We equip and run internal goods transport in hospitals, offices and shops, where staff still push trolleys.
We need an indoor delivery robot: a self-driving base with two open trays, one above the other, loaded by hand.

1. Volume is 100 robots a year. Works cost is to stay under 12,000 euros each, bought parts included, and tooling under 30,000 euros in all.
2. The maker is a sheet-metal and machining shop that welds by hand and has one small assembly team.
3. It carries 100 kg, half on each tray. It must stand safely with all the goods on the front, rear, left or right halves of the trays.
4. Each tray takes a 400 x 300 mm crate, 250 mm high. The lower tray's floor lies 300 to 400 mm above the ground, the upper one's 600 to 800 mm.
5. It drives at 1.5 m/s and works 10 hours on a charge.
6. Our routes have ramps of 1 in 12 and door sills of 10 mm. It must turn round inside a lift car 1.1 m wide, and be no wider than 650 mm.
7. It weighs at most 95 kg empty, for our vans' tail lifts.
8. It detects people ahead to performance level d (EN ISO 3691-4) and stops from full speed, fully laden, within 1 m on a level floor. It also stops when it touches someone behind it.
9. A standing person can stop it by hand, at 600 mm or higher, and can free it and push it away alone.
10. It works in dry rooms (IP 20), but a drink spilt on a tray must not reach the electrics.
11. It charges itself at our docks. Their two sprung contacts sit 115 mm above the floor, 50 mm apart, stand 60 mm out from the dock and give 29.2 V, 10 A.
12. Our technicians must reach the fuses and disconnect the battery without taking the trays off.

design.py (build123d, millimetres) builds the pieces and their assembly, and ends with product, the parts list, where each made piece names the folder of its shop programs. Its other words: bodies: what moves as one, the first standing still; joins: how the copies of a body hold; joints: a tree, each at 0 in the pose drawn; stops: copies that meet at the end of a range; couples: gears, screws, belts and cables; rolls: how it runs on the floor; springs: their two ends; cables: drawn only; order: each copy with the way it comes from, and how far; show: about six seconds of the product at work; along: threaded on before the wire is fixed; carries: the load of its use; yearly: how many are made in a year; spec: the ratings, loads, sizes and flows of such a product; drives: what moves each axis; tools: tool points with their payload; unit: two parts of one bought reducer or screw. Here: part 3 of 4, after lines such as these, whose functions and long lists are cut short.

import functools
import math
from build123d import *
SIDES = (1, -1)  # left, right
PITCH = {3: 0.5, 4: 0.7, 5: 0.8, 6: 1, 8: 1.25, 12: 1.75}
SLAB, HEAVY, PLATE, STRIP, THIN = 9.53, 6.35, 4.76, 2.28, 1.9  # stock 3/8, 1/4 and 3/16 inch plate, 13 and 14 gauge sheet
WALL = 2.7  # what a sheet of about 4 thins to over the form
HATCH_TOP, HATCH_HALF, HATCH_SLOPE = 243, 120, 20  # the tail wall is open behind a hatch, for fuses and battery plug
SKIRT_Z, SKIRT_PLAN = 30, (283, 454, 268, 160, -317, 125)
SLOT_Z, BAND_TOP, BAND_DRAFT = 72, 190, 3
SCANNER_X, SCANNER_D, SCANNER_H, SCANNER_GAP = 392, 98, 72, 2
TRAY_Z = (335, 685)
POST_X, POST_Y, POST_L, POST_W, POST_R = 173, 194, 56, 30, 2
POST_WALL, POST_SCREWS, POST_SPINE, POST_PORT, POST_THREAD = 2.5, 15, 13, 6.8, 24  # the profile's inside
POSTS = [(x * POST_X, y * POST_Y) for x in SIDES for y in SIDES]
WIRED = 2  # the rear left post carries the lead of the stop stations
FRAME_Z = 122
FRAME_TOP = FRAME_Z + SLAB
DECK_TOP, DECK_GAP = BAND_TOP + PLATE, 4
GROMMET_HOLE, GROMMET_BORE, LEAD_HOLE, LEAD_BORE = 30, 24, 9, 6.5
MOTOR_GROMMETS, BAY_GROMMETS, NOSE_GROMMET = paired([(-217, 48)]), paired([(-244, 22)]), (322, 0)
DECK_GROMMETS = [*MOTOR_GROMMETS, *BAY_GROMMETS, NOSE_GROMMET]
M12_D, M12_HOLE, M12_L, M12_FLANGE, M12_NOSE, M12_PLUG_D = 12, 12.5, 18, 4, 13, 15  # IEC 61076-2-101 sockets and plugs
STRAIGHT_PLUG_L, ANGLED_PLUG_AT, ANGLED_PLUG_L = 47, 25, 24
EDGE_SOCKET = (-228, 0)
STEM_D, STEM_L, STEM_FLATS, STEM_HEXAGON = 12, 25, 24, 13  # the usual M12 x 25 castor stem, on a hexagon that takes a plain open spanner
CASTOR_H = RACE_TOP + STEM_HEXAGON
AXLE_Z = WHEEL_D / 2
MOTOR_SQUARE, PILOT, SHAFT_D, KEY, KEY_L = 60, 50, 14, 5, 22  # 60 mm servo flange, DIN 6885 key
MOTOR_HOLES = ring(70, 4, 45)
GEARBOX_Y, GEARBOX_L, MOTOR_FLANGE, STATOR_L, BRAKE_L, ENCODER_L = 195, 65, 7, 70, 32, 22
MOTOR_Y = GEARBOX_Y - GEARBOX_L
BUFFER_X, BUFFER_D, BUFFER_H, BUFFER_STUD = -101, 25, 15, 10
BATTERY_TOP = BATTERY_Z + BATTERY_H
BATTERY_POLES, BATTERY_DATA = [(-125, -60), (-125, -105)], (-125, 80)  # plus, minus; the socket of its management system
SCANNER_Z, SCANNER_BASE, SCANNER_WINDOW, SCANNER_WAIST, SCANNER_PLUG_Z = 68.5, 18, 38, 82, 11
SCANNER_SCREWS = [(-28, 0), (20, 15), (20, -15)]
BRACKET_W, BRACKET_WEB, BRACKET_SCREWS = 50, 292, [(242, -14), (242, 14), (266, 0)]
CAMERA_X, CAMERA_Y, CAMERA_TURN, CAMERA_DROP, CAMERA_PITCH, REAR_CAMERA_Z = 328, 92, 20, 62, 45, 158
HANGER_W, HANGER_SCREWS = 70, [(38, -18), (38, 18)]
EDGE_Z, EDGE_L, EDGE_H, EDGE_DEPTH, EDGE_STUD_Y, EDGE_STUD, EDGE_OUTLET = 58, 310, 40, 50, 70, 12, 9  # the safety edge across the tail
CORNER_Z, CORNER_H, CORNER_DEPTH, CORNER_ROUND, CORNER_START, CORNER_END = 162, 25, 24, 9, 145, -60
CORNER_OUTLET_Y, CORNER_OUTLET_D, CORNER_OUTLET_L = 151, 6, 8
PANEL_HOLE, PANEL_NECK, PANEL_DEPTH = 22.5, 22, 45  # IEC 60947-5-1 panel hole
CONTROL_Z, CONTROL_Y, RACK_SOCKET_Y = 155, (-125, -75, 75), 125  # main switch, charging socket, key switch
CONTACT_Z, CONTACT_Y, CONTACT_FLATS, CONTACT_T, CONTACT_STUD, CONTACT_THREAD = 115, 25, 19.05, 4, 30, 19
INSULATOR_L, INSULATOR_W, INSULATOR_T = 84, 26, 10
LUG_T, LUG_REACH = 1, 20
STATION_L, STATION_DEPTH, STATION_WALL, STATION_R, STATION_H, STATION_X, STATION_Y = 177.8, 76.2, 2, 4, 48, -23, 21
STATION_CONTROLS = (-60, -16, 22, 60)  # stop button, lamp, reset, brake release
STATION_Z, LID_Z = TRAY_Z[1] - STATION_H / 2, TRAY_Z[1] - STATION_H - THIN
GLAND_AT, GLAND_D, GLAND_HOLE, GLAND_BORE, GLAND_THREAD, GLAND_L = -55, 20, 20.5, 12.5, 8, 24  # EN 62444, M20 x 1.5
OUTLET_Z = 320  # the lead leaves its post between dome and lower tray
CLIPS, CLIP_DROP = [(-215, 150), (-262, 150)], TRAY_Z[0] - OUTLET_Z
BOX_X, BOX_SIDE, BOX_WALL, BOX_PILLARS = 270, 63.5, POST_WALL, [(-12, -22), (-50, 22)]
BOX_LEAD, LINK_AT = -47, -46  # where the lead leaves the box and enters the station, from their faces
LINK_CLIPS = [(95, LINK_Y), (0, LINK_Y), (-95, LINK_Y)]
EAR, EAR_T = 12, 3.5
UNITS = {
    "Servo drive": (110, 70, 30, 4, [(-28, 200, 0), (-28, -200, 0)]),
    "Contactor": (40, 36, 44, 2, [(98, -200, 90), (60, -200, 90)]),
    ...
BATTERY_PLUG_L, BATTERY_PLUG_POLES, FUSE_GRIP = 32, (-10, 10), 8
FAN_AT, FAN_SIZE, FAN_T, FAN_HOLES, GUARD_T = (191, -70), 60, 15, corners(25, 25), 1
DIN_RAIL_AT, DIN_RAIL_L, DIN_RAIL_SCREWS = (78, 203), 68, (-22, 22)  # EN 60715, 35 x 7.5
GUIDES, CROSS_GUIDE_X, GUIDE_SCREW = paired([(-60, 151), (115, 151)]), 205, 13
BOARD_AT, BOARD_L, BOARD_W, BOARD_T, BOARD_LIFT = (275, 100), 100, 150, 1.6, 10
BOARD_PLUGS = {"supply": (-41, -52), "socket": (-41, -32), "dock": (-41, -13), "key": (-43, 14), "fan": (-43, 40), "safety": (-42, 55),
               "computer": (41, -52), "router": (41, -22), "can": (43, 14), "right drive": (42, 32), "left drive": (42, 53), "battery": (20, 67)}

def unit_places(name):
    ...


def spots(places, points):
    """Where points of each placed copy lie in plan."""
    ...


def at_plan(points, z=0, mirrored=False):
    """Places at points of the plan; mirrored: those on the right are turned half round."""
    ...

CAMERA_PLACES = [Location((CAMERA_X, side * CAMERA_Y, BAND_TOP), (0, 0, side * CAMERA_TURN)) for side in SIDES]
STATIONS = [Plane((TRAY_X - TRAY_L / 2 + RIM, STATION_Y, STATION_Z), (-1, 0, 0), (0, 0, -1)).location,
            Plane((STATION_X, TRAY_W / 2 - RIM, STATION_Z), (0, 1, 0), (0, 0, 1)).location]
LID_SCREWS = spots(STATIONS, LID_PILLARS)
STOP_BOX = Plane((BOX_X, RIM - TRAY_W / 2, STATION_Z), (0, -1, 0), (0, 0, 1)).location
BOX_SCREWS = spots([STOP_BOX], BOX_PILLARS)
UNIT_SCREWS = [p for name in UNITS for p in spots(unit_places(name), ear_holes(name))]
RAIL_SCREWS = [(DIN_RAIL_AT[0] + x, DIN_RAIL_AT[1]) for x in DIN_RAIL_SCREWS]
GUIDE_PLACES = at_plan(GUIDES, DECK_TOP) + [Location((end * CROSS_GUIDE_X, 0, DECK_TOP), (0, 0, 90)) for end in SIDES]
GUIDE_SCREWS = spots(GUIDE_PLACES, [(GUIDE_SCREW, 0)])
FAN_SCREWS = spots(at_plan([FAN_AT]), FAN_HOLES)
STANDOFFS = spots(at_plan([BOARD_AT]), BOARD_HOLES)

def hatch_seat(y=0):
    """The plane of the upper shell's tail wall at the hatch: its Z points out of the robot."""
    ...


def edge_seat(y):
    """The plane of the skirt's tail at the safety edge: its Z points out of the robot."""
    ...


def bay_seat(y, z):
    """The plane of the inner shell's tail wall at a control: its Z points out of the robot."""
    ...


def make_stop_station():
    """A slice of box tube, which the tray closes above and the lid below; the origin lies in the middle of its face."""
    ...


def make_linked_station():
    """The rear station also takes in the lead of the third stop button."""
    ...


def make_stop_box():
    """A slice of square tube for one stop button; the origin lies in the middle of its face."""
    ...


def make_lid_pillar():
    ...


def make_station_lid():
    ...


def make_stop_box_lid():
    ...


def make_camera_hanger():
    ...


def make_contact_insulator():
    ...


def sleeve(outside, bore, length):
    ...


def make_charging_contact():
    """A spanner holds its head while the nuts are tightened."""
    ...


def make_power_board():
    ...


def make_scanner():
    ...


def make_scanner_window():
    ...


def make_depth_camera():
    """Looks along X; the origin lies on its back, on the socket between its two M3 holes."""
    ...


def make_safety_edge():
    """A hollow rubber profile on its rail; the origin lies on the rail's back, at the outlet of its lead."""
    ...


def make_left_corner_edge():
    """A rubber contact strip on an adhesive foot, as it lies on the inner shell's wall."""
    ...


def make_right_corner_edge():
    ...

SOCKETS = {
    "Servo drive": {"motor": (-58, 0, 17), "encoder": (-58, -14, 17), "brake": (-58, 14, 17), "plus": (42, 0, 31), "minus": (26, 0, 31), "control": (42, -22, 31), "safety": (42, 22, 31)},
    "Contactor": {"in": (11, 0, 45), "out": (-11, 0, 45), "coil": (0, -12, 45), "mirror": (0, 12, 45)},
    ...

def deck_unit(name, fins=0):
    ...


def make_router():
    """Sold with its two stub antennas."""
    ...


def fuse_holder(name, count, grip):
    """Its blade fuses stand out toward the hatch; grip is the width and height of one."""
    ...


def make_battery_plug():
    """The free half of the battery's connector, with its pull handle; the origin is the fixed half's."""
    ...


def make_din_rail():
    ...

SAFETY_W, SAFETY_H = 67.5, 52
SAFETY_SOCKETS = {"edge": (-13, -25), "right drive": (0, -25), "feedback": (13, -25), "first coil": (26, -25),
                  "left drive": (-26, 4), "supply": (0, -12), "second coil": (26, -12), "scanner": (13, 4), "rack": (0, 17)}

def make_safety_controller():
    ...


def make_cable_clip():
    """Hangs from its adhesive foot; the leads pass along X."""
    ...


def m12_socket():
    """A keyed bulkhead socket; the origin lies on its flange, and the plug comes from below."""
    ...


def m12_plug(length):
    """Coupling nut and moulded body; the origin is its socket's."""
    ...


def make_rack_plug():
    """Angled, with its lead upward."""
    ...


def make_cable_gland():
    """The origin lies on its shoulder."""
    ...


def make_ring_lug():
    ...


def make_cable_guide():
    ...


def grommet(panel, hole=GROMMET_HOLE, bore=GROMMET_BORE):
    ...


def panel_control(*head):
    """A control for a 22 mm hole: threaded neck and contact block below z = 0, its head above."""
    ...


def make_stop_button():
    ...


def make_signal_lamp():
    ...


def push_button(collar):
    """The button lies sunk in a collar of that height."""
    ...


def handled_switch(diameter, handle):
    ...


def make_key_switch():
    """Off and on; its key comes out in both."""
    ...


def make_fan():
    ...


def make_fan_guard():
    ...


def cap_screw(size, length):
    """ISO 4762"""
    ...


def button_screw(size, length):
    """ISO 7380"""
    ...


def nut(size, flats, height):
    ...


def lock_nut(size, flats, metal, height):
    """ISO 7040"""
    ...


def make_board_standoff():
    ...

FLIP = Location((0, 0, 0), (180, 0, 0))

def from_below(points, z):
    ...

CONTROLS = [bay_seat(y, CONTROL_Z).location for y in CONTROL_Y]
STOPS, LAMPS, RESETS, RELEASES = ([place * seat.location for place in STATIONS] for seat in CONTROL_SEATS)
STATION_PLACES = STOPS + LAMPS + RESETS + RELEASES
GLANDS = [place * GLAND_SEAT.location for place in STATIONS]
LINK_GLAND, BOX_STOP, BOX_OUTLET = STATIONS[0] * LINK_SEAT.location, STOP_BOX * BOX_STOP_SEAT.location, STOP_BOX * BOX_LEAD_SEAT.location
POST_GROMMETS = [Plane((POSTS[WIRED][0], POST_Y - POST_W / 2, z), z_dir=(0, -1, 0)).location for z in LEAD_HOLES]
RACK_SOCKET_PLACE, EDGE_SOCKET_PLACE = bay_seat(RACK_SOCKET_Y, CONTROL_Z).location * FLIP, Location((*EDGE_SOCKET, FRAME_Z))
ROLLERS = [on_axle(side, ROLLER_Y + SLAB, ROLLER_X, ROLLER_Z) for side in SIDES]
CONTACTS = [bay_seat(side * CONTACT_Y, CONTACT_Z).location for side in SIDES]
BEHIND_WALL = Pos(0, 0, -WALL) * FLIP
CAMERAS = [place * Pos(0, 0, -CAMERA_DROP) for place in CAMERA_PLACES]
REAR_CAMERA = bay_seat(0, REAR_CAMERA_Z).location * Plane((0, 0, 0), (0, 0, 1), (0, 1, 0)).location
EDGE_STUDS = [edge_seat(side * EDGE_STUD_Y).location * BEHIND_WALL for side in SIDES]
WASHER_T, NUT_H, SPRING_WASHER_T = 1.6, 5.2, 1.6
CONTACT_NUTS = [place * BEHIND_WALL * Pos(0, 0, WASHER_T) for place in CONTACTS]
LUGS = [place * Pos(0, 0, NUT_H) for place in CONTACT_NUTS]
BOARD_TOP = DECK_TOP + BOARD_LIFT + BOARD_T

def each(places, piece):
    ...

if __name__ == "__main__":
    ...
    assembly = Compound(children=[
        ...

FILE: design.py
        *each(at_plan(BRACKET_SCREWS, FRAME_TOP + PLATE), cap_screw(6, 12)),  # Bracket screw, thread lock
        Location((SCANNER_X, 0, SCANNER_Z)) * make_scanner(),  # Laser scanner-1
        Location((SCANNER_X, 0, SCANNER_Z)) * make_scanner_window(),  # Scanner window-1
        *each(from_below([(SCANNER_X + x, y) for x, y in SCANNER_SCREWS], SCANNER_Z - PLATE), cap_screw(5, 12)),  # Scanner screw, thread lock
        *each(CAMERA_PLACES, make_camera_hanger()),  # Camera hanger
        *each(from_below(spots(CAMERA_PLACES, HANGER_SCREWS), BAND_TOP - THIN), cap_screw(4, 6)),  # Hanger screw, thread lock
        *each([*CAMERAS, REAR_CAMERA], make_depth_camera()),  # Depth camera
        *each([place * Location((-THIN, side * CAMERA_PITCH / 2, 0), (0, -90, 0)) for place in CAMERAS for side in SIDES], cap_screw(3, 6)),  # Camera screw, thread lock
        *each([REAR_CAMERA * Location((-WALL, side * CAMERA_PITCH / 2, 0), (0, -90, 0)) for side in SIDES], cap_screw(3, 6)),  # Rear camera screw, nylon patch
        edge_seat(0).location * make_safety_edge(),  # Safety edge-1
        *each(EDGE_STUDS, sleeve(15, 5.3, 1.2)),  # Edge washer
        *each([place * Pos(0, 0, 1.2) for place in EDGE_STUDS], lock_nut(5, 8, 4.7, 6.2)),  # Edge nut
        EDGE_SOCKET_PLACE * m12_socket(),  # Edge socket-1
        EDGE_SOCKET_PLACE * m12_plug(STRAIGHT_PLUG_L),  # Edge plug-1
        Location() * make_left_corner_edge(),  # Left corner safety edge-1
        Location() * make_right_corner_edge(),  # Right corner safety edge-1

        *each(unit_places("Servo drive"), deck_unit("Servo drive", 6)),  # Servo drive
        *each(unit_places("Contactor"), deck_unit("Contactor")),  # Contactor
        *each(unit_places("Precharge resistor"), deck_unit("Precharge resistor")),  # Precharge resistor
        *each(unit_places("Computer"), deck_unit("Computer", 10)),  # Computer
        *each(unit_places("Converter"), deck_unit("Converter")),  # Converter
        *each(unit_places("Router"), make_router()),  # Router
        *each(unit_places("Inertial sensor"), deck_unit("Inertial sensor")),  # Inertial sensor
        *each(unit_places("Battery socket"), deck_unit("Battery socket")),  # Battery socket
        *each(unit_places("Battery socket"), make_battery_plug()),  # Battery plug
        *each(unit_places("Main fuse"), fuse_holder("Main fuse", 1, (29, 9))),  # Main fuse
        *each(unit_places("Fuse block"), fuse_holder("Fuse block", 3, (5, 19))),  # Fuse block
        *each(unit_places("Minus bar"), deck_unit("Minus bar")),  # Minus bar
        *each(GUIDE_PLACES, make_cable_guide()),  # Cable guide
        Location((*DIN_RAIL_AT, DECK_TOP)) * make_din_rail(),  # DIN rail-1
        Location((*DIN_RAIL_AT, DECK_TOP)) * make_safety_controller(),  # Safety controller-1
        *each(at_plan(UNIT_SCREWS + GUIDE_SCREWS, DECK_TOP + EAR_T), cap_screw(4, 8)),  # Unit screw, nylon patch
        *each(at_plan(RAIL_SCREWS, DECK_TOP + 1), cap_screw(4, 6)),  # Rail screw, thread lock
        Location((*FAN_AT, DECK_TOP)) * make_fan(),  # Fan-1
        Location((*FAN_AT, DECK_TOP + FAN_T)) * make_fan_guard(),  # Fan guard-1
        *each(at_plan(FAN_SCREWS, DECK_TOP + FAN_T + GUARD_T), cap_screw(4, 20)),  # Fan screw, nylon patch
        *each(at_plan(STANDOFFS, DECK_TOP), make_board_standoff()),  # Board standoff
        Location((*BOARD_AT, DECK_TOP + BOARD_LIFT)) * make_power_board(),  # Power board-1
        *each(at_plan(STANDOFFS, BOARD_TOP), cap_screw(3, 6)),  # Board screw, nylon patch
        *each(at_plan(DECK_GROMMETS, BAND_TOP), grommet(PLATE)),  # Deck grommet
        *each(at_plan(MOTOR_GROMMETS, FRAME_Z), grommet(SLAB)),  # Chassis grommet
        *each([place * Pos(0, 0, -POST_WALL) for place in [*POST_GROMMETS, BOX_OUTLET]], grommet(POST_WALL, LEAD_HOLE, LEAD_BORE)),  # Post grommet
        RACK_SOCKET_PLACE * m12_socket(),  # Rack socket-1
        RACK_SOCKET_PLACE * make_rack_plug(),  # Rack plug-1
        *each([EDGE_SOCKET_PLACE * Pos(0, 0, SLAB), RACK_SOCKET_PLACE * Pos(0, 0, WALL)], nut(M12_D, 15, 4)),  # Socket nut
        *each(at_plan(CLIPS, TRAY_Z[0]) + at_plan(LINK_CLIPS, TRAY_Z[1]), make_cable_clip()),  # Cable clip

        STATIONS[0] * make_linked_station(),  # Linked station-1
        STATIONS[1] * make_stop_station(),  # Stop station-1
        STOP_BOX * make_stop_box(),  # Stop box-1
        *each(at_plan(LID_SCREWS + BOX_SCREWS, LID_Z + THIN), make_lid_pillar()),  # Lid pillar
        Location((0, 0, LID_Z)) * make_station_lid(),  # Station lid-1
        STOP_BOX * Pos(-BOX_SIDE / 2, 0, -STATION_H / 2 - THIN) * make_stop_box_lid(),  # Stop box lid-1
        *each(from_below(LID_SCREWS + BOX_SCREWS, LID_Z), button_screw(4, 10)),  # Lid screw, nylon patch
        *each([*GLANDS, LINK_GLAND], make_cable_gland()),  # Cable gland
        *each([place * Pos(0, 0, -STATION_WALL) * FLIP for place in [*GLANDS, LINK_GLAND]], nut(GLAND_D, 24, 5)),  # Gland nut
        *each([*STOPS, BOX_STOP], make_stop_button()),  # Emergency stop button
        *each(LAMPS, make_signal_lamp()),  # Signal lamp
        *each(RESETS, push_button(6)),  # Reset button
        *each(RELEASES, push_button(12)),  # Brake release button
        CONTROLS[0] * handled_switch(36, (8, 32, 9)),  # Main switch-1
        CONTROLS[1] * panel_control((30, 0), (30, 8), (18, 8), (18, -6), (0, -6)),  # Charging socket-1
        CONTROLS[2] * make_key_switch(),  # Key switch-1
        *each([place * BEHIND_WALL for place in CONTROLS] + [place * Pos(0, 0, -STATION_WALL) * FLIP for place in STATION_PLACES] + [BOX_STOP * Pos(0, 0, -BOX_WALL) * FLIP],
              nut(PANEL_NECK, 27, 5)),  # Panel nut
        bay_seat(0, CONTACT_Z).location * make_contact_insulator(),  # Contact insulator-1
        *each([place * Pos(0, 0, INSULATOR_T) for place in CONTACTS], make_charging_contact()),  # Charging contact
        *each([place * BEHIND_WALL for place in CONTACTS], sleeve(18, 6.4, WASHER_T)),  # Contact washer
        *each(CONTACT_NUTS + [place * Pos(0, 0, LUG_T + SPRING_WASHER_T) for place in LUGS], nut(6, 10, NUT_H)),  # Contact nut
        *each(LUGS, make_ring_lug()),  # Ring lug

        *each([place * Pos(0, 0, LUG_T) for place in LUGS], sleeve(11.8, 6.1, SPRING_WASHER_T)),  # Lug spring washer
    ])


# Wiring
#
# Battery rail, 25.6 V (22 to 29.2), 60 A fuse: battery - its plug - main fuse - main switch - contactor 1 - contactor 2 - both servo drives,
#   in 10 mm2; minus returns through the minus bar. Each drive gives its motor 16 A rated and 48 A peak. Contactor 1 closes first,
#   and a 22 ohm resistor across contactor 2 charges the drives' capacitors.
# Each servo drive: a motor cable, an encoder cable and a brake cable (24 V, 0.4 A, from its safe brake output).
# Electronics rail, 25.6 V, 15 A fuse in the fuse block, fed from behind the main switch; the key switch closes the board's main relay.
#   From the relay, each on a self-resetting fuse: converter, router, safety controller, and the drives' logic and brake supply, with CAN.
#   The fan (24 V, 0.1 A) has a switch on the board. The battery reports charge, current and temperature over CAN.
# Charging, 29.2 V 10 A, while the main switch is on: socket and contacts each have a pair of 2.5 mm2, a 15 A fuse in the fuse block and an ideal diode on the board.
#   So the bare contacts are dead unless the dock feeds them, and either inlet wakes a battery that has cut out and runs the electronics rail.
# Computer rail, 12 V 5 A, from the converter: the computer, which feeds the three depth cameras and the inertial sensor over USB,
#   talks CAN to the board, and has Ethernet to scanner and router. The rear camera watches the way back and finds the dock.
# Stop circuit, two channels throughout, without the computer. Into the safety controller go both stations' stop, reset and brake release buttons
#   (one lead of 17 cores, down the wired post and through the rack plug; the third stop button's contacts lie in series with the rear one's), the scanner's two safety outputs (its lead also brings it 24 V and
#   selects the field for the speed), the three safety edges (in one chain that ends in the right one's 8.2 kohm; the middle one through the edge plug),
#   both encoders' speed (1.5 m/s ahead, 0.25 m/s astern and in turns on the spot) and the contactors' mirror contacts.
#   On a stop the drives brake under power; at rest, or after a second, the controller takes their torque off and closes the brakes.
#   After a stop button or an edge it also drops both contactors (24 V, 0.15 A each), until a reset; while an edge is still pressed,
#   a reset lets the robot creep ahead only. It flashes the lamps while the wheels turn, and sounds them before a start and astern (24 V, 0.05 A each).
# Brake release: the brakes have no feed but the drives' safe brake outputs, which the safety controller switches. With the key on, the stop buttons
#   unlocked and the wheels at rest, a fresh press on both contacts of a release button makes it drop the contactors, prove them open,
#   and open the brakes for 60 s of pushing, whatever edges and scanner say. A second press, a stop button, the key or 0.5 m/s closes them,
#   and a contact that stays closed is a fault.
# The harness is laid after the battery and before the cover; rack and skirt plug in afterwards, from outside.


def lead(d, colour, *points, arm=None):
    """A cable through the corner points, each rounded to 3.5 diameters where there is room; with arm, its last stretch rides on that body."""
    points = [Vector(*p) for p in points]
    legs = [b - a for a, b in zip(points, points[1:])]
    wish = [0, *(3.5 * d * math.tan(math.radians(a.get_angle(b)) / 2) for a, b in zip(legs, legs[1:])), 0]
    room = [min(1, (leg.length - 1) / (a + b)) if a + b else 1 for leg, a, b in zip(legs, wish, wish[1:])]
    cut = [0, *(w * min(a, b) for w, a, b in zip(wish[1:], room, room[1:])), 0]
    through = []
    for start, leg, a, b in zip(points, legs, cut, cut[1:]):
        way = leg.normalized()
        marks = (a, leg.length - b) if leg.length - a - b > 4 else (0 if not a else leg.length if not b else (a + leg.length - b) / 2,)
        through += [["frame", [round(v, 1) for v in start + way * mark], [round(v, 3) for v in way]] for mark in marks]
    if arm:
        through[-1][0] = arm
    return {"d": d, "finish": f"{colour} rubber", "through": through}


def at(place, *point):
    return tuple((place * Pos(*point)).position)


def socket(name, which, copy=0):
    """The middle of a socket's mouth: on top, or on the side that it stands out from."""
    length, width, height, _, _ = UNITS[name]
    x, y, z = SOCKETS[name][which]
    if abs(x) > length / 2:
        x += math.copysign(5, x)
    elif abs(y) > width / 2:
        y += math.copysign(5, y)
    else:
        z += 5
    return at(unit_places(name)[copy], x, y, z)


def plug(name):
    return at(Location((*BOARD_AT, BOARD_TOP)), *BOARD_PLUGS[name], 1)


def terminal(name):
    return at(Location((*DIN_RAIL_AT, DECK_TOP)), *SAFETY_SOCKETS[name], SAFETY_H + 3)


def rise(point, z):
    """From an upright socket up to the height z."""
    return [point, (*point[:2], z)]


def drop(point, z):
    return rise(point, z)[::-1]


def lane(side, column, row, start, end):
    """A run beside the battery through the cable guides: two columns, six rows."""
    return [(x, side * (GUIDES[0][1] + 9 * (column - 0.5)), DECK_TOP + 23 + 8.5 * row) for x in (start, end)]


def cross(which, column, row, start, end):
    """A run across the robot, ahead of the battery (1) or behind it (-1)."""
    return [(which * (CROSS_GUIDE_X + 9 * (column - 0.5)), y, DECK_TOP + 23 + 8.5 * row) for y in (start, end)]


def hop(d, colour, start, end, z, *between):
    return lead(d, colour, *rise(start, z), *((x, y, z) for x, y in between), *drop(end, z))


def from_bay(start, side, dx, dy, z):
    """From the points of its start in the service bay, round and up through a grommet to the height z."""
    x, y = BAY_GROMMETS[0][0] + dx, side * BAY_GROMMETS[0][1] + dy
    return [*start, (x, y, start[-1][2]), (x, y, z)]


def motor_leads(k):
    """Motor, encoder and brake cables of one side, with a slack loop behind the motor."""
    side, (gx, gy) = SIDES[k], MOTOR_GROMMETS[k]
    ends = {"motor": (7, "orange", STATOR_L / 2, 0, 5), "brake": (4, "black", STATOR_L + BRAKE_L / 2, 6, -4), "encoder": (5, "green", STATOR_L + BRAKE_L + ENCODER_L / 2, -6, -4)}
    leads = []
    for name, (d, colour, along, dx, dy) in ends.items():
        x, y, z = socket("Servo drive", name, k)
        fan, hole, end = (abs(y) - UNITS["Servo drive"][4][0][1]) / 2, (gx + dx, gy + side * dy), side * (MOTOR_Y - along)
        leads.append(lead(d, colour, (x, y, z), (x - 20 - fan, y, z), (-118 - fan, side * (154 + fan), z), (-186 - fan, side * (146 + fan), z), (*hole, z + 14), (*hole, 62),
                          (-110, end, 52), (-72, end, AXLE_Z), (-MOTOR_SQUARE / 2 - 12, end, AXLE_Z), arm=f"{SIDE_NAMES[k]} drive unit"))
    return leads


def rack_leads():
    """From the rear station to the left one, and from there down the wired post, through the clips and down the tail to the rack plug."""
    rear, left = GLANDS
    (x, _), (clip_x, clip_y), down = POSTS[WIRED], CLIPS[-1], POST_Y + 9
    link, main = (at(left, side * 3, 0, -GLAND_THREAD) for side in sorted(SIDES, key=lambda side: at(left, side, 0, 0)[1]))
    start, mouth = at(rear, 0, 0, -GLAND_THREAD), at(RACK_SOCKET_PLACE, 0, -ANGLED_PLUG_L, -ANGLED_PLUG_AT)
    leads = [lead(6, "yellow", start, (start[0], *link[1:]), link),
             lead(6, "yellow", main, (x, *main[1:]), (x, down, STATION_Z), (x, down, OUTLET_Z), (x, clip_y, OUTLET_Z), (clip_x - 40, clip_y, OUTLET_Z),
                  (mouth[0] + 6, mouth[1], HATCH_TOP), mouth)]
    inside, outlet = at(STOP_BOX, BOX_LEAD, 6 - BOX_SIDE / 2, STATION_H / 2 - CLIP_DROP), at(LINK_GLAND, 0, 0, -GLAND_THREAD)
    leads.append(lead(6, "yellow", inside, (outlet[0], *inside[1:]), (outlet[0], outlet[1] - 55, outlet[2]), outlet))
    for end, place, y in ((inside, STOP_BOX, 0), (outlet, STATIONS[0], STATION_CONTROLS[0])):
        leads.append(lead(3, "grey", end, at(place, -PANEL_DEPTH - 9, y, 4), at(place, -PANEL_DEPTH, y, 4)))
    for place in STATIONS:
        for k, y in enumerate(STATION_CONTROLS):
            rise = 3 * (k - 1.5)
            leads.append(lead(3, "grey", at(place, GLAND_AT, STATION_L / 2 - GLAND_THREAD, rise), at(place, GLAND_AT - 2, y, rise), at(place, -PANEL_DEPTH, y, rise)))
    return leads


def edge_leads():
    """The chain of safety edges: from the controller through the left one to the socket of the middle one, and on to the right one."""
    left, right, feed = ([at(bay_seat(side * CORNER_OUTLET_Y, CORNER_Z).location, 0, 0, -CORNER_OUTLET_L - more) for more in (0, reach)] for side, reach in ((1, 60), (-1, 78), (1, 76)))
    top, outlet = FRAME_Z + M12_L, [at(edge_seat(0).location, 0, 0, -EDGE_STUD - more) for more in (0, 20)]
    x, y = EDGE_SOCKET
    return [lead(4, "yellow", *from_bay(feed, 1, -7.5, 3, 254), (-200, 110, 254), *lane(1, 1, 3, -165, 15), (45, 160, 274), *drop(terminal("edge"), 274)),
            *(lead(4, "yellow", *start, *drop((x, y + side * 2.5, top), start[1][2])) for start, side in zip((left, right), SIDES)),
            lead(4, "yellow", *outlet, (x - 30, y, SKIRT_Z + 8), *drop((x, y, FRAME_Z - STRAIGHT_PLUG_L), SKIRT_Z + 8))]


def battery_lead(k, colour):
    """From a pole of the battery to its plug."""
    (x, y), place, end = BATTERY_POLES[k], unit_places("Battery socket")[0], -UNITS["Battery socket"][1] / 2 - BATTERY_PLUG_L
    plug, bend = (at(place, BATTERY_PLUG_POLES[k], end - more, 10) for more in (0, 22))
    return lead(6, colour, (x - 10, y, POLE_Z), (x - 40, y, POLE_Z), (*bend[:2], POLE_Z - 6), bend, plug)


def fused(d, colour, name, start, z, *onward):
    """A lead that comes up from the bay into the fuse block, and the one that goes on from there."""
    return [lead(d, colour, *start, *drop(socket("Fuse block", f"{name} in"), start[-1][2])), lead(d, colour, *rise(socket("Fuse block", f"{name} out"), z), *onward)]


def to_nose(start, dx, dy, z):
    """From a sensor in the slot, up through the deck to the height z."""
    x, y = NOSE_GROMMET[0] + dx, NOSE_GROMMET[1] + dy
    return [*start, (x, y, start[-1][2]), (x, y, z)]


def to_computer(which):
    """Into a socket on the computer's left side."""
    x, y, z = socket("Computer", which)
    return [(x, y + 20, z), (x, y, z)]


SIDE_NAMES = ("left", "right")
POLE_Z = BATTERY_TOP + 8
BAY_ENDS = [[at(place, 0, 0, -PANEL_DEPTH - more) for more in (0, 20)] for place in CONTROLS]
CHARGING_ENDS = [[at(CONTROLS[1], 0, side * 4, -PANEL_DEPTH - more) for more in (0, 20)] for side in SIDES]  # plus, minus
LUG_ENDS = [[at(place, 0, -LUG_REACH - more, 2.5) for more in (0, 12)] for place in LUGS]
SCANNER_ENDS = [[(SCANNER_X - SCANNER_D / 2 - 8, side * 4, SCANNER_Z + SCANNER_PLUG_Z)] for side in SIDES]
CABLES = [
    # Battery rail
    battery_lead(0, "red"), battery_lead(1, "black"),
    hop(6, "red", socket("Battery socket", "plus"), socket("Main fuse", "in"), 249),
    hop(6, "black", socket("Battery socket", "minus"), socket("Minus bar", "battery"), 240, (-245, -110)),
    lead(6, "red", *rise(socket("Main fuse", "out"), 250), (-239, -27, 250), (-239, -27, 162), (-228, CONTROL_Y[0] + 4, 162), at(CONTROLS[0], 0, 5, -PANEL_DEPTH)),
    lead(6, "red", at(CONTROLS[0], 0, -5, -PANEL_DEPTH), (-226, CONTROL_Y[0], 147), (-249, -27, 147), (-249, -27, 268), (-170, -140, 268), *lane(-1, 0, 5, -110, 50), *drop(socket("Contactor", "in", 0), 272)),
    hop(6, "red", socket("Contactor", "out", 0), socket("Contactor", "in", 1), 270),
    *(hop(3, "red", socket("Precharge resistor", end), socket("Contactor", end, 1), 258) for end in ("in", "out")),
    hop(6, "red", socket("Contactor", "out", 1), socket("Servo drive", "plus", 1), 268),
    lead(6, "red", *rise(socket("Contactor", "out", 1), 286), (110, -162, 286), (195, -145, 274), *cross(1, 0, 5, -80, 80), (195, 145, 274), (110, 150, 286),
         *drop(socket("Servo drive", "plus", 0), 286)),
    lead(6, "black", *rise(socket("Minus bar", "right drive"), 242), (-235, -156, 242), *lane(-1, 1, 3, -150, -42), (-20, -168, 258), *drop(socket("Servo drive", "minus", 1), 258)),
    lead(6, "black", *rise(socket("Minus bar", "left drive"), 260), (-234, -158, 260), *cross(-1, 1, 5, -120, 115), *lane(1, 1, 5, -170, -42), *drop(socket("Servo drive", "minus", 0), 260)),
    # Electronics rail
    *fused(4, "red", "supply", from_bay([at(CONTROLS[0], -5, 0, -PANEL_DEPTH - more) for more in (0, 28)], -1, -4, 6, 244), 244,
           (-205, 108, 238), *lane(1, 1, 1, -165, 160), *cross(1, 1, 2, 130, 70), *drop(plug("supply"), 235)),
    lead(5, "black", *rise(socket("Minus bar", "board"), 232), (-236, -147, 230), *lane(-1, 0, 1, -160, 150), *cross(1, 1, 1, -120, 20), *drop(plug("supply"), 226)),
    lead(4, "grey", *from_bay(BAY_ENDS[2], 1, 0, 8, 232), (-205, 100, 232), *lane(1, 0, 1, -165, 175), *drop(plug("key"), 232)),
    lead(3, "black", (FAN_AT[0] + 9, FAN_AT[1] + FAN_SIZE / 2, DECK_TOP + 10), (200, -28, DECK_TOP + 10), *cross(1, 0, 0, -16, 120), *drop(plug("fan"), 218)),
    *fused(4, "red", "socket", from_bay(CHARGING_ENDS[0], -1, 4, 6, 250), 248, (-200, 100, 246), *lane(1, 0, 3, -165, 160), *drop(plug("socket"), 246)),
    lead(4, "black", *from_bay(CHARGING_ENDS[1], -1, 0, 1.5, 239), (-190, 100, 239), *lane(1, 0.5, 2.5, -165, 160), *drop(plug("socket"), 239)),
    *fused(4, "red", "dock", from_bay(LUG_ENDS[0], 1, -2.5, -7, 254), 242, (-196, 100, 240), *lane(1, 0, 2, -165, 168), *drop(plug("dock"), 240)),
    lead(4, "black", *from_bay(LUG_ENDS[1], 1, 2.5, -7, 240), (-196, 100, 240), *lane(1, 1, 2, -165, 168), *drop(plug("dock"), 240)),
    lead(4, "violet", *rise((*BATTERY_DATA, BATTERY_TOP + 8), 276), (-115, 145, 276), *lane(1, 1, 0, -90, 215), (260, 165, 230), *drop(plug("battery"), 230)),
    hop(4, "grey", plug("safety"), terminal("supply"), 272, (190, 160), (100, 164)),
    lead(5, "violet", *rise(plug("left drive"), 260), *lane(1, 0, 5, 210, 45), *drop(socket("Servo drive", "control", 0), 260)),
    lead(5, "violet", *rise(plug("right drive"), 252), *cross(1, 1, 4, 70, -130), *lane(-1, 1, 4, 175, 55), (30, -175, 256), *drop(socket("Servo drive", "control", 1), 256)),
    hop(4, "black", plug("computer"), socket("Converter", "in"), 246),
    lead(4, "black", *rise(plug("router"), 250), (300, 150, 250), *lane(1, 1, 4, 200, -175), (-198, 154, 212), socket("Router", "supply")),
    lead(4, "violet", *rise(plug("can"), 252), (272, 40, 252), *to_computer("can")),
    # Computer rail and data
    lead(4, "black", *rise(socket("Converter", "out"), socket("Computer", "supply")[2]), (370, -100, socket("Computer", "supply")[2]), socket("Computer", "supply")),
    lead(3, "grey", *rise(socket("Inertial sensor", "data"), 228), (400, -48, socket("Computer", "imu")[2]), socket("Computer", "imu")),
    lead(5, "blue", *to_nose(SCANNER_ENDS[1], -6, -4, socket("Computer", "scanner")[2]), socket("Computer", "scanner")),
    *(lead(4, "grey", *to_nose([at(place, 0, 0, 0), at(place, -16, 0, 0), (NOSE_GROMMET[0] + 4, side * 30, 160)], 4, side * 4, socket("Computer", name)[2]), *to_computer(name))
      for place, side, name in zip(CAMERAS, SIDES, ("left camera", "right camera"))),
    lead(4, "grey", *from_bay([at(REAR_CAMERA, 0, 0, 0), at(REAR_CAMERA, -30, 0, 0)], 1, -7.5, -3, 218), (-196, 92, 218), *lane(1, 0, 0, -165, 185), *cross(1, 1, 0, 120, 22), *to_computer("rear camera")),
    lead(5, "blue", socket("Computer", "router"), *cross(1, 0, 1.5, -138, 90), *lane(1, 0, 4, 160, -160), (-198, 141, 212), socket("Router", "data")),
    # Stop circuit
    *rack_leads(), *edge_leads(),
    lead(6, "yellow", *from_bay([at(RACK_SOCKET_PLACE, 0, 0, M12_L + more) for more in (0, 42)], 1, 5, 2, 262), (-190, 110, 268), *lane(1, 0, 5, -165, -25),
         (20, 175, 280), *drop(terminal("rack"), 280)),
    lead(5, "yellow", *to_nose(SCANNER_ENDS[0], -6, 4, 282), (140, 160, 282), *drop(terminal("scanner"), 282)),
    *(lead(4, "yellow", *rise(terminal(name), 278), (150, 160 + 6 * k, 278), *cross(1, k, 3 + 2 * k, 125, -125), (150, -158 - 6 * k, 278), *drop(socket("Contactor", "coil", k), 278))
      for k, name in enumerate(("first coil", "second coil"))),
    lead(4, "yellow", *rise(terminal("feedback"), 272), (150, 152, 272), *cross(1, 0, 4, 120, -120), (150, -150, 292), *drop(socket("Contactor", "mirror", 0), 292)),
    hop(3, "yellow", socket("Contactor", "mirror", 0), socket("Contactor", "mirror", 1), 280),
    hop(5, "yellow", terminal("left drive"), socket("Servo drive", "safety", 0), 272),
    lead(5, "yellow", *rise(terminal("right drive"), 292), (185, 150, 292), *cross(1, 1, 3, 110, -130), *lane(-1, 0, 2, 175, 36), (17, -150, 262), *drop(socket("Servo drive", "safety", 1), 262)),
    *motor_leads(0), *motor_leads(1),
]


# The product


def copies(name, *numbers):
    return [f"{name}-{n}" for n in numbers]


def first(name, count):
    return copies(name, *range(1, count + 1))


def own(name, k, count=1):
    """The copies that belong to side k, 0 left and 1 right, where each side has count of them."""
    return copies(name, *range(k * count + 1, (k + 1) * count + 1))


def made(name, material, finish, **more):
    return {name: {"folder": name.lower().replace(" ", "_"), "material": material, "finish": finish, **more}}


def thread(male, d, start, end, pitch=None):
    return {"male": male, "d": d, "pitch": pitch or PITCH[d], "from": list(start), "to": list(end)}


def bought(name, finish, material, grams, *threads):
    return {"bought": name, "finish": finish, "material": material, "grams": grams, **({"threads": list(threads)} if threads else {})}


STEEL, THIN_STEEL, ALLOY, SHEET_ALLOY = "mild steel S235", "steel DC01", "aluminium 6061-T6", "aluminium 5052-H32"
WHITE, GREY = "white paint", "dark grey paint"
MOTOR = "brushless servo motor 24 V 300 W, 0.955 N m rated, 2.85 N m peak, with spring-applied brake 1.47 N m and encoder 10000 counts"
GEARBOX = "planetary gearbox 60 mm, 8:1, lip seal, greased for life"
CASTOR = "twin-wheel swivel castor 65 mm, 96 high, M12x25 stem on a 24 mm hexagon, 120 kg"
ROLLER = "polyurethane stud roller 60 x 20 on a sealed ball bearing, M12 stud, 120 kg"
BATTERY_CONNECTOR = "two-pole battery connector pair 32 V 120 A, with pull handle"
SCANNER = "safety laser scanner 24 V 6 W, type 3, PL d, with two safety outputs, switched fields and Ethernet"
NECK_THREAD = thread(True, PANEL_NECK, (0, 0, 0), (0, 0, -16), 1)
M12_THREADS = thread(True, M12_D, (0, 0, 0), (0, 0, M12_L), 1), thread(True, M12_D, (0, 0, -M12_FLANGE), (0, 0, -M12_NOSE), 1)
COUPLING_THREAD = thread(False, M12_D, (0, 0, -M12_FLANGE - 1), (0, 0, -M12_NOSE), 1)
SCREWS = {
    "ISO4762 M3x6": ["Camera screw, thread lock", "Rear camera screw, nylon patch", "Board screw, nylon patch"], "ISO4762 M4x6": ["Hanger screw, thread lock", "Rail screw, thread lock"],
    "ISO4762 M4x8": ["Unit screw, nylon patch", "Band screw, nylon patch", "Bar screw, thread lock"], "ISO4762 M4x20": ["Fan screw, nylon patch"],
    "ISO4762 M5x12": ["Shell screw, nylon patch", "Scanner screw, thread lock", "Bearer screw, thread lock"], "ISO4762 M5x35": ["Housing screw, thread lock"],
    "ISO4762 M5x16": ["Gusset screw, thread lock", "Clamp screw, thread lock", "Tray screw, thread lock", "Motor screw, thread lock"],
    "ISO4762 M6x12": ["Deck screw, thread lock", "Bracket screw, thread lock"], "ISO4762 M6x20": ["Pillar screw, thread lock", "Fork screw, thread lock", "Seat screw, thread lock"],
    "ISO4762 M6x60": ["Rebound screw, thread lock"], "ISO4762 M8x30": ["Post screw, thread lock"], "ISO4026 M6x10": ["Pin set screw, thread lock"],
    "ISO7380 M4x10": ["Hatch screw, nylon patch", "Lid screw, nylon patch"], "ISO7380 M6x12": ["Wheel screw, thread lock"], "ISO7380 M6x14": ["Skirt screw, nylon patch", "Nose pillar screw, thread lock"],
    "ISO7089 M5": ["Shell washer"], "ISO7040 M5": ["Edge nut"], "INSERT M5x8": ["Block insert"],
    "BEARING 6005": ["Bearing inner ring", "Bearing outer ring"],
}
PIECES = {
    **made("Upper shell", "ABS", "white plastic"), **made("Skirt", "ABS", "white plastic"), **made("Inner shell", "ABS", "black plastic"),
    **made("Shell block", "ABS", "white plastic"), **made("Skirt pillar", ALLOY, "aluminium"), **made("Nose pillar", ALLOY, "aluminium"),
    **made("Lower tray floor", THIN_STEEL, WHITE), **made("Upper tray floor", THIN_STEEL, WHITE), **made("Tray bearer", STEEL, WHITE),
    **made("Front rim", THIN_STEEL, WHITE), **made("Rear rim", THIN_STEEL, WHITE), **made("Side rim", THIN_STEEL, WHITE), **made("Upper rim", THIN_STEEL, WHITE),
    **made("Post", "aluminium 6063-T6", "#e6e8ec paint"), **made("Wired post", "aluminium 6063-T6", "#e6e8ec paint"),
    **made("Stop station", STEEL, WHITE), **made("Lid pillar", STEEL, WHITE), **made("Station lid", SHEET_ALLOY, WHITE),
    **made("Linked station", STEEL, WHITE), **made("Stop box", STEEL, WHITE), **made("Stop box lid", SHEET_ALLOY, WHITE),
    **made("Gusset", "aluminium 6063-T6", WHITE), **made("Tray clamp", "aluminium 6063-T6", WHITE),
    **made("Chassis plate", STEEL, GREY), **made("Post socket", STEEL, GREY), **made("Socket flange", STEEL, GREY), **made("Cross rail", STEEL, GREY), **made("Side rail", STEEL, GREY),
    **made("Castor boss", STEEL, GREY), **made("Roller bracket", STEEL, GREY), **made("Drip sleeve", "PVC", "light grey plastic"), **made("Service hatch", "ABS", "white plastic"),
    **made("Deck", SHEET_ALLOY, "black anodised aluminium"), **made("Scanner bracket", STEEL, "zinc steel"), **made("Camera hanger", THIN_STEEL, "black paint"),
    **made("Battery bar", THIN_STEEL, "zinc steel"), **made("Battery pad", "rubber EPDM", "black rubber"), **made("Bar pad", "foam", "black rubber"),
    **made("Pivot fork", ALLOY, "aluminium"), **made("Pivot pin", "steel C45", "steel"), **made("Swing arm", ALLOY, "aluminium"),
    **made("Spring seat", ALLOY, "aluminium"), **made("Suspension spring", "spring steel", "blackened steel"),
    **made("Bearing housing", ALLOY, "aluminium"), **made("Stub axle", "steel C45", "blackened steel"),
    **made("Inner spacer", "free-cutting steel 11SMnPb30", "steel"), **made("Outer spacer", "free-cutting steel 11SMnPb30", "steel"),
    **made("Wheel rim", ALLOY, "aluminium"), **made("Tyre", "TPU", "black rubber"),
    **made("Contact insulator", "acetal (POM)", "black plastic"),
    **made("Charging contact", "brass C360", "nickel", threads=[thread(True, 6, (0, 0, CONTACT_THREAD - CONTACT_STUD), (0, 0, -CONTACT_STUD))]),
    **made("Power board", "FR4", "green"),
    **{name: {"bought": standard} for standard, names in SCREWS.items() for name in names},
    "Motor stator": bought(MOTOR, "black paint", "steel", 950), "Motor rotor": bought(MOTOR, "steel", "steel", 380),
    "Motor brake": bought(MOTOR, GREY, "steel", 400), "Motor encoder": bought(MOTOR, "black plastic", "PA6-GF30", 90),
    "Gearbox": bought(GEARBOX, "blackened steel", "steel", 650, *(thread(False, 5, (x, y, a), (x, y, b)) for x, y in MOTOR_HOLES for a, b in ((0, -10), (-GEARBOX_L, 12 - GEARBOX_L)))),
    "Gearbox carrier": bought(GEARBOX, "steel", "steel", 260), "Gearbox sun": bought(GEARBOX, "steel", "steel", 90),
    "Shaft key": bought("parallel key DIN 6885 A 5x5x22", "steel", "steel", 4),
    "Housing circlip": {**bought("circlip DIN 472 47x1.75", "blackened steel", "spring steel", 7), "flexible": True},
    "Axle circlip": {**bought("circlip DIN 471 25x1.2", "blackened steel", "spring steel", 2), "flexible": True},
    "Pivot bush": bought("flanged sintered bronze bush 16x20x10", "bronze", "sintered bronze", 10),
    "Fork pin": bought("spring pin ISO 8752 5x20", "blackened steel", "spring steel", 2),
    "Rubber buffer": bought("rubber buffer 25x15 with M6x10 stud", "black rubber", "rubber", 16, thread(True, 6, (0, 0, 0), (0, 0, -BUFFER_STUD))),
    "Rebound buffer": bought("rubber buffer ring 22 x 9.6 x 5", "black rubber", "rubber", 2), "Rebound spacer": bought("spacer sleeve 10 x 6.4 x 45", "zinc steel", "steel", 16),
    "Rebound washer": bought("extra large washer ISO 7094 M6", "zinc steel", "steel", 5), "Post washer": bought("large washer ISO 7093 M8", "zinc steel", "steel", 6),
    "Roller stud, thread lock": bought(ROLLER, "zinc steel", "steel", 40, thread(True, STEM_D, (0, 0, 0), (0, 0, -SLAB))), "Sill roller": bought(ROLLER, "black plastic", "PA6", 90),
    "Hatch nut": bought("flanged press-in nut M4 for plastics, knurled", "brass", "brass", 2, thread(False, 4, (0, 0, 0.2 - WALL), (0, 0, 3))),
    # The castor wheels have a soft tread on their nylon core
    "Castor stem, thread lock": bought(CASTOR, "zinc steel", "steel", 160, thread(True, STEM_D, (0, 0, CASTOR_H), (0, 0, CASTOR_H + STEM_L))),
    "Castor fork": bought(CASTOR, "zinc steel", "steel", 290), "Castor wheel": bought(CASTOR, "dark grey plastic", "PA6", 160),
    "Battery": bought("lithium iron phosphate battery 25.6 V 60 Ah with protection, thermistor, CAN and two handles", "#27384d plastic", "ABS", 16500),
    "Laser scanner": bought(SCANNER, "#55575a paint", "aluminium", 780, *(thread(False, 5, (x, y, 0), (x, y, 10)) for x, y in SCANNER_SCREWS)),
    "Scanner window": bought(SCANNER, "#0f4f8c plastic", "PC", 30),
    "Depth camera": bought("depth camera USB 3, 5 V 2 W", "black plastic", "aluminium", 75, *(thread(False, 3, (0, side * CAMERA_PITCH / 2, 0), (5, side * CAMERA_PITCH / 2, 0)) for side in SIDES)),
    "Safety edge": bought("safety edge 40 x 50 x 310, 24 V, four-wire without resistor, on a rail with two M5 studs", "black rubber", "rubber EPDM", 330,
                          *(thread(True, 5, (side * EDGE_STUD_Y, 0, 0), (side * EDGE_STUD_Y, 0, -EDGE_STUD)) for side in SIDES)),
    **{f"{side} corner safety edge": bought(f"self-adhesive safety edge 25 x 24 x 325, 24 V, {ending}, for radii from 100", "black rubber", "rubber EPDM", 110)
       for side, ending in (("Left", "four-wire without resistor"), ("Right", "two-wire with 8.2 kohm end resistor"))},
    "Servo drive": bought("servo drive 24 V 20 A, 50 A peak, CANopen, with safe torque off, safe brake output and encoder output", "black paint", "aluminium", 380),
    "Contactor": bought("DC contactor 100 A, coil 24 V 3 W, with mirror contact and suppressor", "black plastic", "PBT-GF30", 190),
    "Precharge resistor": bought("aluminium-housed resistor 22 ohm 25 W", "aluminium", "aluminium", 20),
    "Computer": bought("fanless industrial computer 12 V 35 W with CAN", GREY, "aluminium", 1200),
    "Converter": bought("DC-DC converter 24 V to 12 V 60 W", "aluminium", "aluminium", 180),
    "Router": bought("4G and WLAN router 24 V 5 W with two stub antennas", "#2d5f9a paint", "aluminium", 160),
    "Inertial sensor": bought("inertial sensor USB 5 V", "orange plastic", "ABS", 25),
    "Battery socket": bought(BATTERY_CONNECTOR, "red plastic", "PC", 45), "Battery plug": bought(BATTERY_CONNECTOR, "red plastic", "PC", 55),
    "Main fuse": bought("maxi blade fuse 60 A 32 V in its holder", "black plastic", "PA6-GF30", 60),
    "Fuse block": bought("fuse block with three blade fuses 15 A 32 V", "black plastic", "PA6-GF30", 55),
    "Minus bar": bought("covered bus bar 100 A, four studs", "black plastic", "PA6-GF30", 90),
    "Cable guide": bought("cable guide ring 20 x 58", "light grey plastic", "PA6", 8),
    "DIN rail": bought("DIN rail 35x7.5, 68 long", "zinc steel", "steel", 23),
    "Safety controller": bought("two-channel safety controller 24 V 5 W with speed monitor and rail clip", "yellow plastic", "PC", 330),
    "Board standoff": bought("hexagon standoff M3x10 male-female", "brass", "brass", 2, thread(True, 3, (0, 0, 0), (0, 0, -5)), thread(False, 3, (0, 0, BOARD_LIFT), (0, 0, BOARD_LIFT - 7))),
    "Deck grommet": bought("rubber grommet 24 x 30 for 5 mm", "black rubber", "rubber", 4), "Chassis grommet": bought("rubber grommet 24 x 30 for 9.5 mm", "black rubber", "rubber", 5),
    "Post grommet": bought("rubber grommet 6.5 x 9 for 2.5 mm", "black rubber", "rubber", 1),
    "Cable gland": bought("cable gland M20x1.5 with an insert for its 6 mm leads", "light grey plastic", "PA6", 9, thread(True, GLAND_D, (0, 0, 0), (0, 0, -GLAND_THREAD), 1.5)),
    "Gland nut": bought("gland nut M20x1.5", "light grey plastic", "PA6", 2, thread(False, GLAND_D, (0, 0, 0), (0, 0, 5), 1.5)),
    "Cable clip": bought("self-adhesive cable clip 20 x 20", "white plastic", "PA6", 2),
    "Rack socket": bought("keyed bulkhead socket M12, 17 poles, 24 V 1.5 A", "nickel", "brass", 18, *M12_THREADS),
    "Rack plug": bought("angled moulded plug M12, 17 poles, 24 V 1.5 A", "black plastic", "TPU", 16, COUPLING_THREAD),
    "Edge socket": bought("keyed bulkhead socket M12, 4 poles, 24 V 4 A", "nickel", "brass", 18, *M12_THREADS),
    "Edge plug": bought("straight moulded plug M12, 4 poles, 24 V 4 A", "black plastic", "TPU", 14, COUPLING_THREAD),
    "Socket nut": bought("panel nut M12x1", "nickel", "brass", 3, thread(False, M12_D, (0, 0, 0), (0, 0, 4), 1)),
    "Contact nut": bought("brass hexagon nut ISO 4032 M6", "brass", "brass", 3, thread(False, 6, (0, 0, 0), (0, 0, NUT_H))),
    "Ring lug": bought("ring lug M6 for 2.5 mm2", "tin", "copper", 2), "Lug spring washer": bought("spring washer DIN 127 M6", "steel", "spring steel", 1),
    "Edge washer": bought("large washer ISO 7093 M5", "zinc steel", "steel", 2),
    **{name: bought("large washer ISO 7093 M6", "zinc steel", "steel", 3) for name in ("Contact washer", "Skirt washer")},
    **{name: bought("large washer ISO 7093 M4", "zinc steel", "steel", 1) for name in ("Band washer", "Bar washer", "Hatch washer")},
    "Emergency stop button": bought("emergency stop button 22 mm, two NC contacts, 24 V 3 A", "red plastic", "PA6", 55, NECK_THREAD),
    "Signal lamp": bought("amber signal lamp with sounder 22 mm, 24 V 1 W, 80 dB", "orange plastic", "PC", 25, NECK_THREAD),
    "Main switch": bought("battery main switch 22 mm, 32 V 100 A", "red plastic", "PA6", 80, NECK_THREAD),
    "Charging socket": bought("keyed charging socket 22 mm, 32 V 16 A", "black plastic", "PA6", 35, NECK_THREAD),
    "Key switch": bought("key switch 22 mm, off - on, 24 V 3 A", "chrome", "zinc", 55, NECK_THREAD),
    "Reset button": bought("push button 22 mm, 24 V 3 A", "blue plastic", "PA6", 30, NECK_THREAD),
    "Brake release button": bought("push button 22 mm with guard collar, two NO contacts, 24 V 3 A", "black plastic", "PA6", 40, NECK_THREAD),
    "Panel nut": bought("panel nut M22x1", "black plastic", "PA6", 2, thread(False, PANEL_NECK, (0, 0, 0), (0, 0, 5), 1)),
    "Fan": bought("fan 60x60x15, 24 V 2 W", "black plastic", "PBT-GF30", 45), "Fan guard": bought("stamped finger guard 60 mm", "black paint", "steel", 12),
}

UP, DOWN, FRONT, REAR = [0, 0, 1], [0, 0, -1], [1, 0, 0], [-1, 0, 0]
CASTOR_NAMES = [f"{end} {side} castor" for end in ("front", "rear") for side in SIDE_NAMES]


def put(names, way=None, travel=60, **more):
    return {"put": [names] if isinstance(names, str) else names, **({"from": list(way), "travel": travel} if way else {}), **more}


def outward(place):
    return list(Plane(place).z_dir)


def inward(place):
    return list(-Plane(place).z_dir)


def castor(n):
    return [f"{part}-{n}" for part in ("Castor stem, thread lock", "Castor fork", "Castor wheel")]


def drive_steps(k):
    """One swing arm with its gearmotor, bearings, wheel and spring is built aside and pinned in its fork; the rebound screw then holds it up against the spring."""
    name, side, n = SIDE_NAMES[k], SIDES[k], k + 1
    out, back = [0, side, 0], [0, -side, 0]
    bearing = [[f"Bearing inner ring-{2 * k + i}", f"Bearing outer ring-{2 * k + i}"] for i in (1, 2)]
    return [
        {"group": f"{name} hub", "steps": [
            put(f"Bearing housing-{n}"), put(bearing[0], out), put([f"Inner spacer-{n}", f"Outer spacer-{n}"], out), put(bearing[1], out),
            put(f"Housing circlip-{n}", out), put(f"Stub axle-{n}", out, 80), put(f"Axle circlip-{n}", back)]},
        {"group": f"{name} motor", "steps": [put([f"Motor {part}-{n}" for part in ("stator", "rotor", "brake", "encoder")]), put(f"Shaft key-{n + 2}", FRONT)]},
        {"group": f"{name} gearmotor", "steps": [
            put([f"Gearbox-{n}", f"Gearbox carrier-{n}", f"Gearbox sun-{n}"]), put(f"Shaft key-{n}", FRONT),
            put(f"@{name} motor", back), put(own("Motor screw, thread lock", k, 4), back, 140)]},
        {"group": f"{name} tyred wheel", "steps": [put(f"Wheel rim-{n}"), put(f"Tyre-{n}", in_place="poured")]},
        {"group": f"{name} drive", "steps": [
            put(f"Swing arm-{n}"), put(f"Pivot bush-{2 * k + 1}", back), put(f"Pivot bush-{2 * k + 2}", out), put(f"@{name} gearmotor", back),
            put(f"@{name} hub", out), put(own("Housing screw, thread lock", k, 4), out), put(f"@{name} tyred wheel", out), put(own("Wheel screw, thread lock", k, 6), out),
            put(f"Spring seat-{n}", UP), put(f"Seat screw, thread lock-{n}", UP), put(f"Suspension spring-{n}", UP, 20)]},
        put(f"@{name} drive", DOWN, 160), {"put": [f"Pivot pin-{n}"], "path": [[0, -side * 52, 0], [0, 0, -120]]}, put(f"Pin set screw, thread lock-{n}", DOWN),
        {"group": f"{name} rebound stop", "steps": [put(f"Rebound spacer-{n}"), put(f"Rebound buffer-{n}", UP)]},
        put(f"@{name} rebound stop", UP), put(f"Rebound washer-{n}", UP), put(f"Rebound screw, thread lock-{n}", UP, 70),
    ]


def post_steps(n):
    """A post gets its front and top gussets and its tray clamp."""
    return {"group": f"post {n}", "steps": [
        put("Wired post-1" if n == WIRED + 1 else f"Post-{n - (n > WIRED)}"), put(copies("Gusset", n, n + 4), FRONT), put([f"Gusset-{n + 8}", f"Tray clamp-{n}"], REAR),
        put(copies("Gusset screw, thread lock", n, n + 4), FRONT), put([f"Gusset screw, thread lock-{n + 8}", f"Clamp screw, thread lock-{n}"], REAR)]}


def station_steps(k):
    """A station gets its four controls and its gland; their nuts come up from below."""
    n, gland = k + 1, GLANDS[k]
    controls = [f"{name}-{n}" for name in ("Emergency stop button", "Signal lamp", "Reset button", "Brake release button")]
    nuts = [f"Panel nut-{len(CONTROLS) + n + 2 * i}" for i in range(len(controls))]
    return [put(controls, outward(STOPS[k])), put(nuts, path=[[PANEL_DEPTH * v for v in inward(STOPS[k])], [0, 0, -STATION_H]]),
            put(f"Cable gland-{n}", outward(gland), 12), put(f"Gland nut-{n}", path=[[GLAND_THREAD * v for v in inward(gland)], [0, 0, -STATION_H]])]


def camera_steps(k):
    ahead = list(Plane(CAMERAS[k]).x_dir)
    return {"group": f"{SIDE_NAMES[k]} camera", "steps": [put(f"Camera hanger-{k + 1}"), put(f"Depth camera-{k + 1}", ahead), put(own("Camera screw, thread lock", k, 2), [-v for v in ahead])]}


BAY_OUT, BAY_IN = outward(CONTROLS[0]), inward(CONTROLS[0])
HATCH_OUT, HATCH_IN = outward(hatch_seat().location), inward(hatch_seat().location)
# Switches and charging are worked from the bay. Two screws open the hatch, behind which lie the battery's plug and every fuse that doesn't reset itself.
# For repairs the robot goes on stands: castors, swing arms and, once its edge is unplugged, the skirt come off from below; its plug at the tail and
# eight post screws free the rack, and four shell screws the cover, which carries no lead; battery, board and all units then lie open from above.
ORDER = [
    put("Chassis plate-1"), put(first("Cross rail", 2), UP), put(first("Side rail", 2), UP), put(first("Post socket", 4), UP), put(first("Socket flange", 4), UP),
    put(first("Castor boss", 4), DOWN), put(first("Roller bracket", 2), DOWN), *(put(castor(n), DOWN) for n in range(1, 5)),
    *(put([f"Roller stud, thread lock-{n}", f"Sill roller-{n}"], outward(place)) for n, place in enumerate(ROLLERS, 1)),
    put("Edge socket-1", DOWN), put("Socket nut-1", UP), put(copies("Spring seat", 3, 4), DOWN), put(copies("Seat screw, thread lock", 3, 4), DOWN),
    put(first("Pivot fork", 2), DOWN), put(first("Fork pin", 4), UP), put(first("Fork screw, thread lock", 8), UP), put(first("Rubber buffer", 2), DOWN), put(first("Chassis grommet", 2), UP),
    put(first("Skirt pillar", 4), DOWN), put(first("Pillar screw, thread lock", 4), UP),
    put("Scanner bracket-1", UP), put(first("Bracket screw, thread lock", 3), UP), put("Nose pillar-1", DOWN), put("Nose pillar screw, thread lock-1", UP),
    *drive_steps(0), *drive_steps(1), put(first("Battery pad", 2), UP),
    {"group": "liner", "steps": [
        put("Inner shell-1"), put(["Main switch-1", "Charging socket-1", "Key switch-1", "Rack socket-1"], BAY_OUT), put([*first("Panel nut", len(CONTROLS)), "Socket nut-2"], BAY_IN),
        put(["Left corner safety edge-1", "Right corner safety edge-1"], REAR, 280),
        put("Contact insulator-1", BAY_OUT), put(first("Charging contact", 2), BAY_OUT),
        put(first("Contact washer", 2), BAY_IN), put(first("Contact nut", 2), BAY_IN), put(first("Ring lug", 2), BAY_IN), put(first("Lug spring washer", 2), BAY_IN),
        put(copies("Contact nut", 3, 4), BAY_IN), put("Depth camera-3", BAY_OUT), put(first("Rear camera screw, nylon patch", 2), BAY_IN)]},
    camera_steps(0), camera_steps(1),
    {"group": "deck", "steps": [
        put("Deck-1"), put(first("Deck grommet", len(DECK_GROMMETS)), UP), put(first("Board standoff", len(STANDOFFS)), UP), put("Power board-1", UP), put(first("Board screw, nylon patch", len(STANDOFFS)), UP),
        put([copy for name in UNITS for copy in first(name, len(UNITS[name][4]))] + first("Cable guide", len(GUIDE_PLACES)) + ["DIN rail-1", "Battery plug-1"], UP),
        put(first("Unit screw, nylon patch", len(UNIT_SCREWS + GUIDE_SCREWS)) + first("Rail screw, thread lock", 2), UP, 90), put("Safety controller-1", FRONT, 72),
        put("Fan-1", UP), put("Fan guard-1", UP), put(first("Fan screw, nylon patch", 4), UP),
        put("@left camera", DOWN), put("@right camera", DOWN), put(first("Hanger screw, thread lock", 4), DOWN, 80),
        put("@liner", DOWN, 140), put(first("Band washer", 6), DOWN, 130), put(first("Band screw, nylon patch", 6), DOWN, 130)]},
    put("@deck", UP, 200), put(first("Deck screw, thread lock", 8), UP, 90), put(first("Drip sleeve", 4), UP, 100),
    {"put": ["Laser scanner-1", "Scanner window-1"], "path": [[0, 0, 8], [130, 0, 0]]}, put(first("Scanner screw, thread lock", 3), DOWN),
    put("Battery-1", UP, 160), {"group": "bar", "steps": [put("Battery bar-1"), put(first("Bar pad", 2), DOWN)]}, put("@bar", UP, 90),
    put(first("Bar washer", 4), UP), put(first("Bar screw, thread lock", 4), UP),
    *({"group": f"block {n}", "steps": [put(f"Shell block-{n}"), put(f"Block insert-{n}", DOWN)]} for n in range(1, 5)),
    {"group": "cover", "steps": [put("Upper shell-1"), *(put(f"@block {n}", DOWN, 80) for n in range(1, 5)), put(first("Hatch nut", 2), HATCH_IN, 20)]},

    put("@cover", UP, 170), put(first("Shell washer", 4), DOWN, 170), put(first("Shell screw, nylon patch", 4), DOWN, 170),
    put("Service hatch-1", HATCH_OUT), put(first("Hatch washer", 2), HATCH_OUT), put(first("Hatch screw, nylon patch", 2), HATCH_OUT),
    {"group": "lower tray", "steps": [put("Lower tray floor-1"), put(first("Tray bearer", 2), DOWN), put(["Front rim-1", "Rear rim-1", *first("Side rim", 2)], UP),
                                      put(first("Cable clip", len(CLIPS)), DOWN)]},
    {"group": "upper tray", "steps": [
        put("Upper tray floor-1"), put(copies("Tray bearer", 3, 4), DOWN), put("Upper rim-1", FRONT, 320), put("Upper rim-2", REAR, 320),
        put(first("Lid pillar", 6), DOWN), put(["Linked station-1", "Stop station-1", "Stop box-1"], DOWN), *station_steps(0), *station_steps(1),
        put("Cable gland-3", outward(LINK_GLAND), 12), put("Gland nut-3", path=[[GLAND_THREAD * v for v in inward(LINK_GLAND)], [0, 0, -STATION_H]]),
        put("Emergency stop button-3", outward(BOX_STOP)),
        put(f"Panel nut-{len(CONTROLS + STATION_PLACES) + 1}", path=[[PANEL_DEPTH * v for v in inward(BOX_STOP)], [0, 0, -STATION_H]]),
        put("Post grommet-3", outward(BOX_OUTLET), 8), put(copies("Cable clip", 3, 4, 5), DOWN)]},
    *(post_steps(n) for n in range(1, 5)),
    {"group": "rack", "steps": [
        put("@lower tray"), *(put(f"@post {n}", UP, 260) for n in range(1, 5)), put(first("Tray screw, thread lock", 4), UP),
        put(copies("Gusset", 13, 14, 15, 16), DOWN), put(copies("Gusset screw, thread lock", 13, 14, 15, 16), REAR), put(copies("Bearer screw, thread lock", 9, 10, 11, 12), DOWN),
        put("@upper tray", UP), put(first("Bearer screw, thread lock", 8), DOWN), put(first("Post grommet", 2), outward(POST_GROMMETS[0]), 8),
        put("Station lid-1", path=[[0, 0, -60], [0, -50, 0], [-400, 0, 0]]), put("Stop box lid-1", DOWN), put(first("Lid screw, nylon patch", 6), DOWN)]},
    put("@rack", UP, 220), put(first("Post washer", 8), DOWN, 30), put(first("Post screw, thread lock", 8), DOWN, 35), put("Rack plug-1", BAY_OUT),
    {"group": "skirt", "steps": [put("Skirt-1"), put("Safety edge-1", inward(EDGE_STUDS[0])), put(first("Edge washer", 2), outward(EDGE_STUDS[0])), put(first("Edge nut", 2), outward(EDGE_STUDS[0]))]},
    put("@skirt", DOWN, 160), put(first("Skirt washer", 5), DOWN), put(first("Skirt screw, nylon patch", 5), DOWN), put("Edge plug-1", DOWN, 120),
]
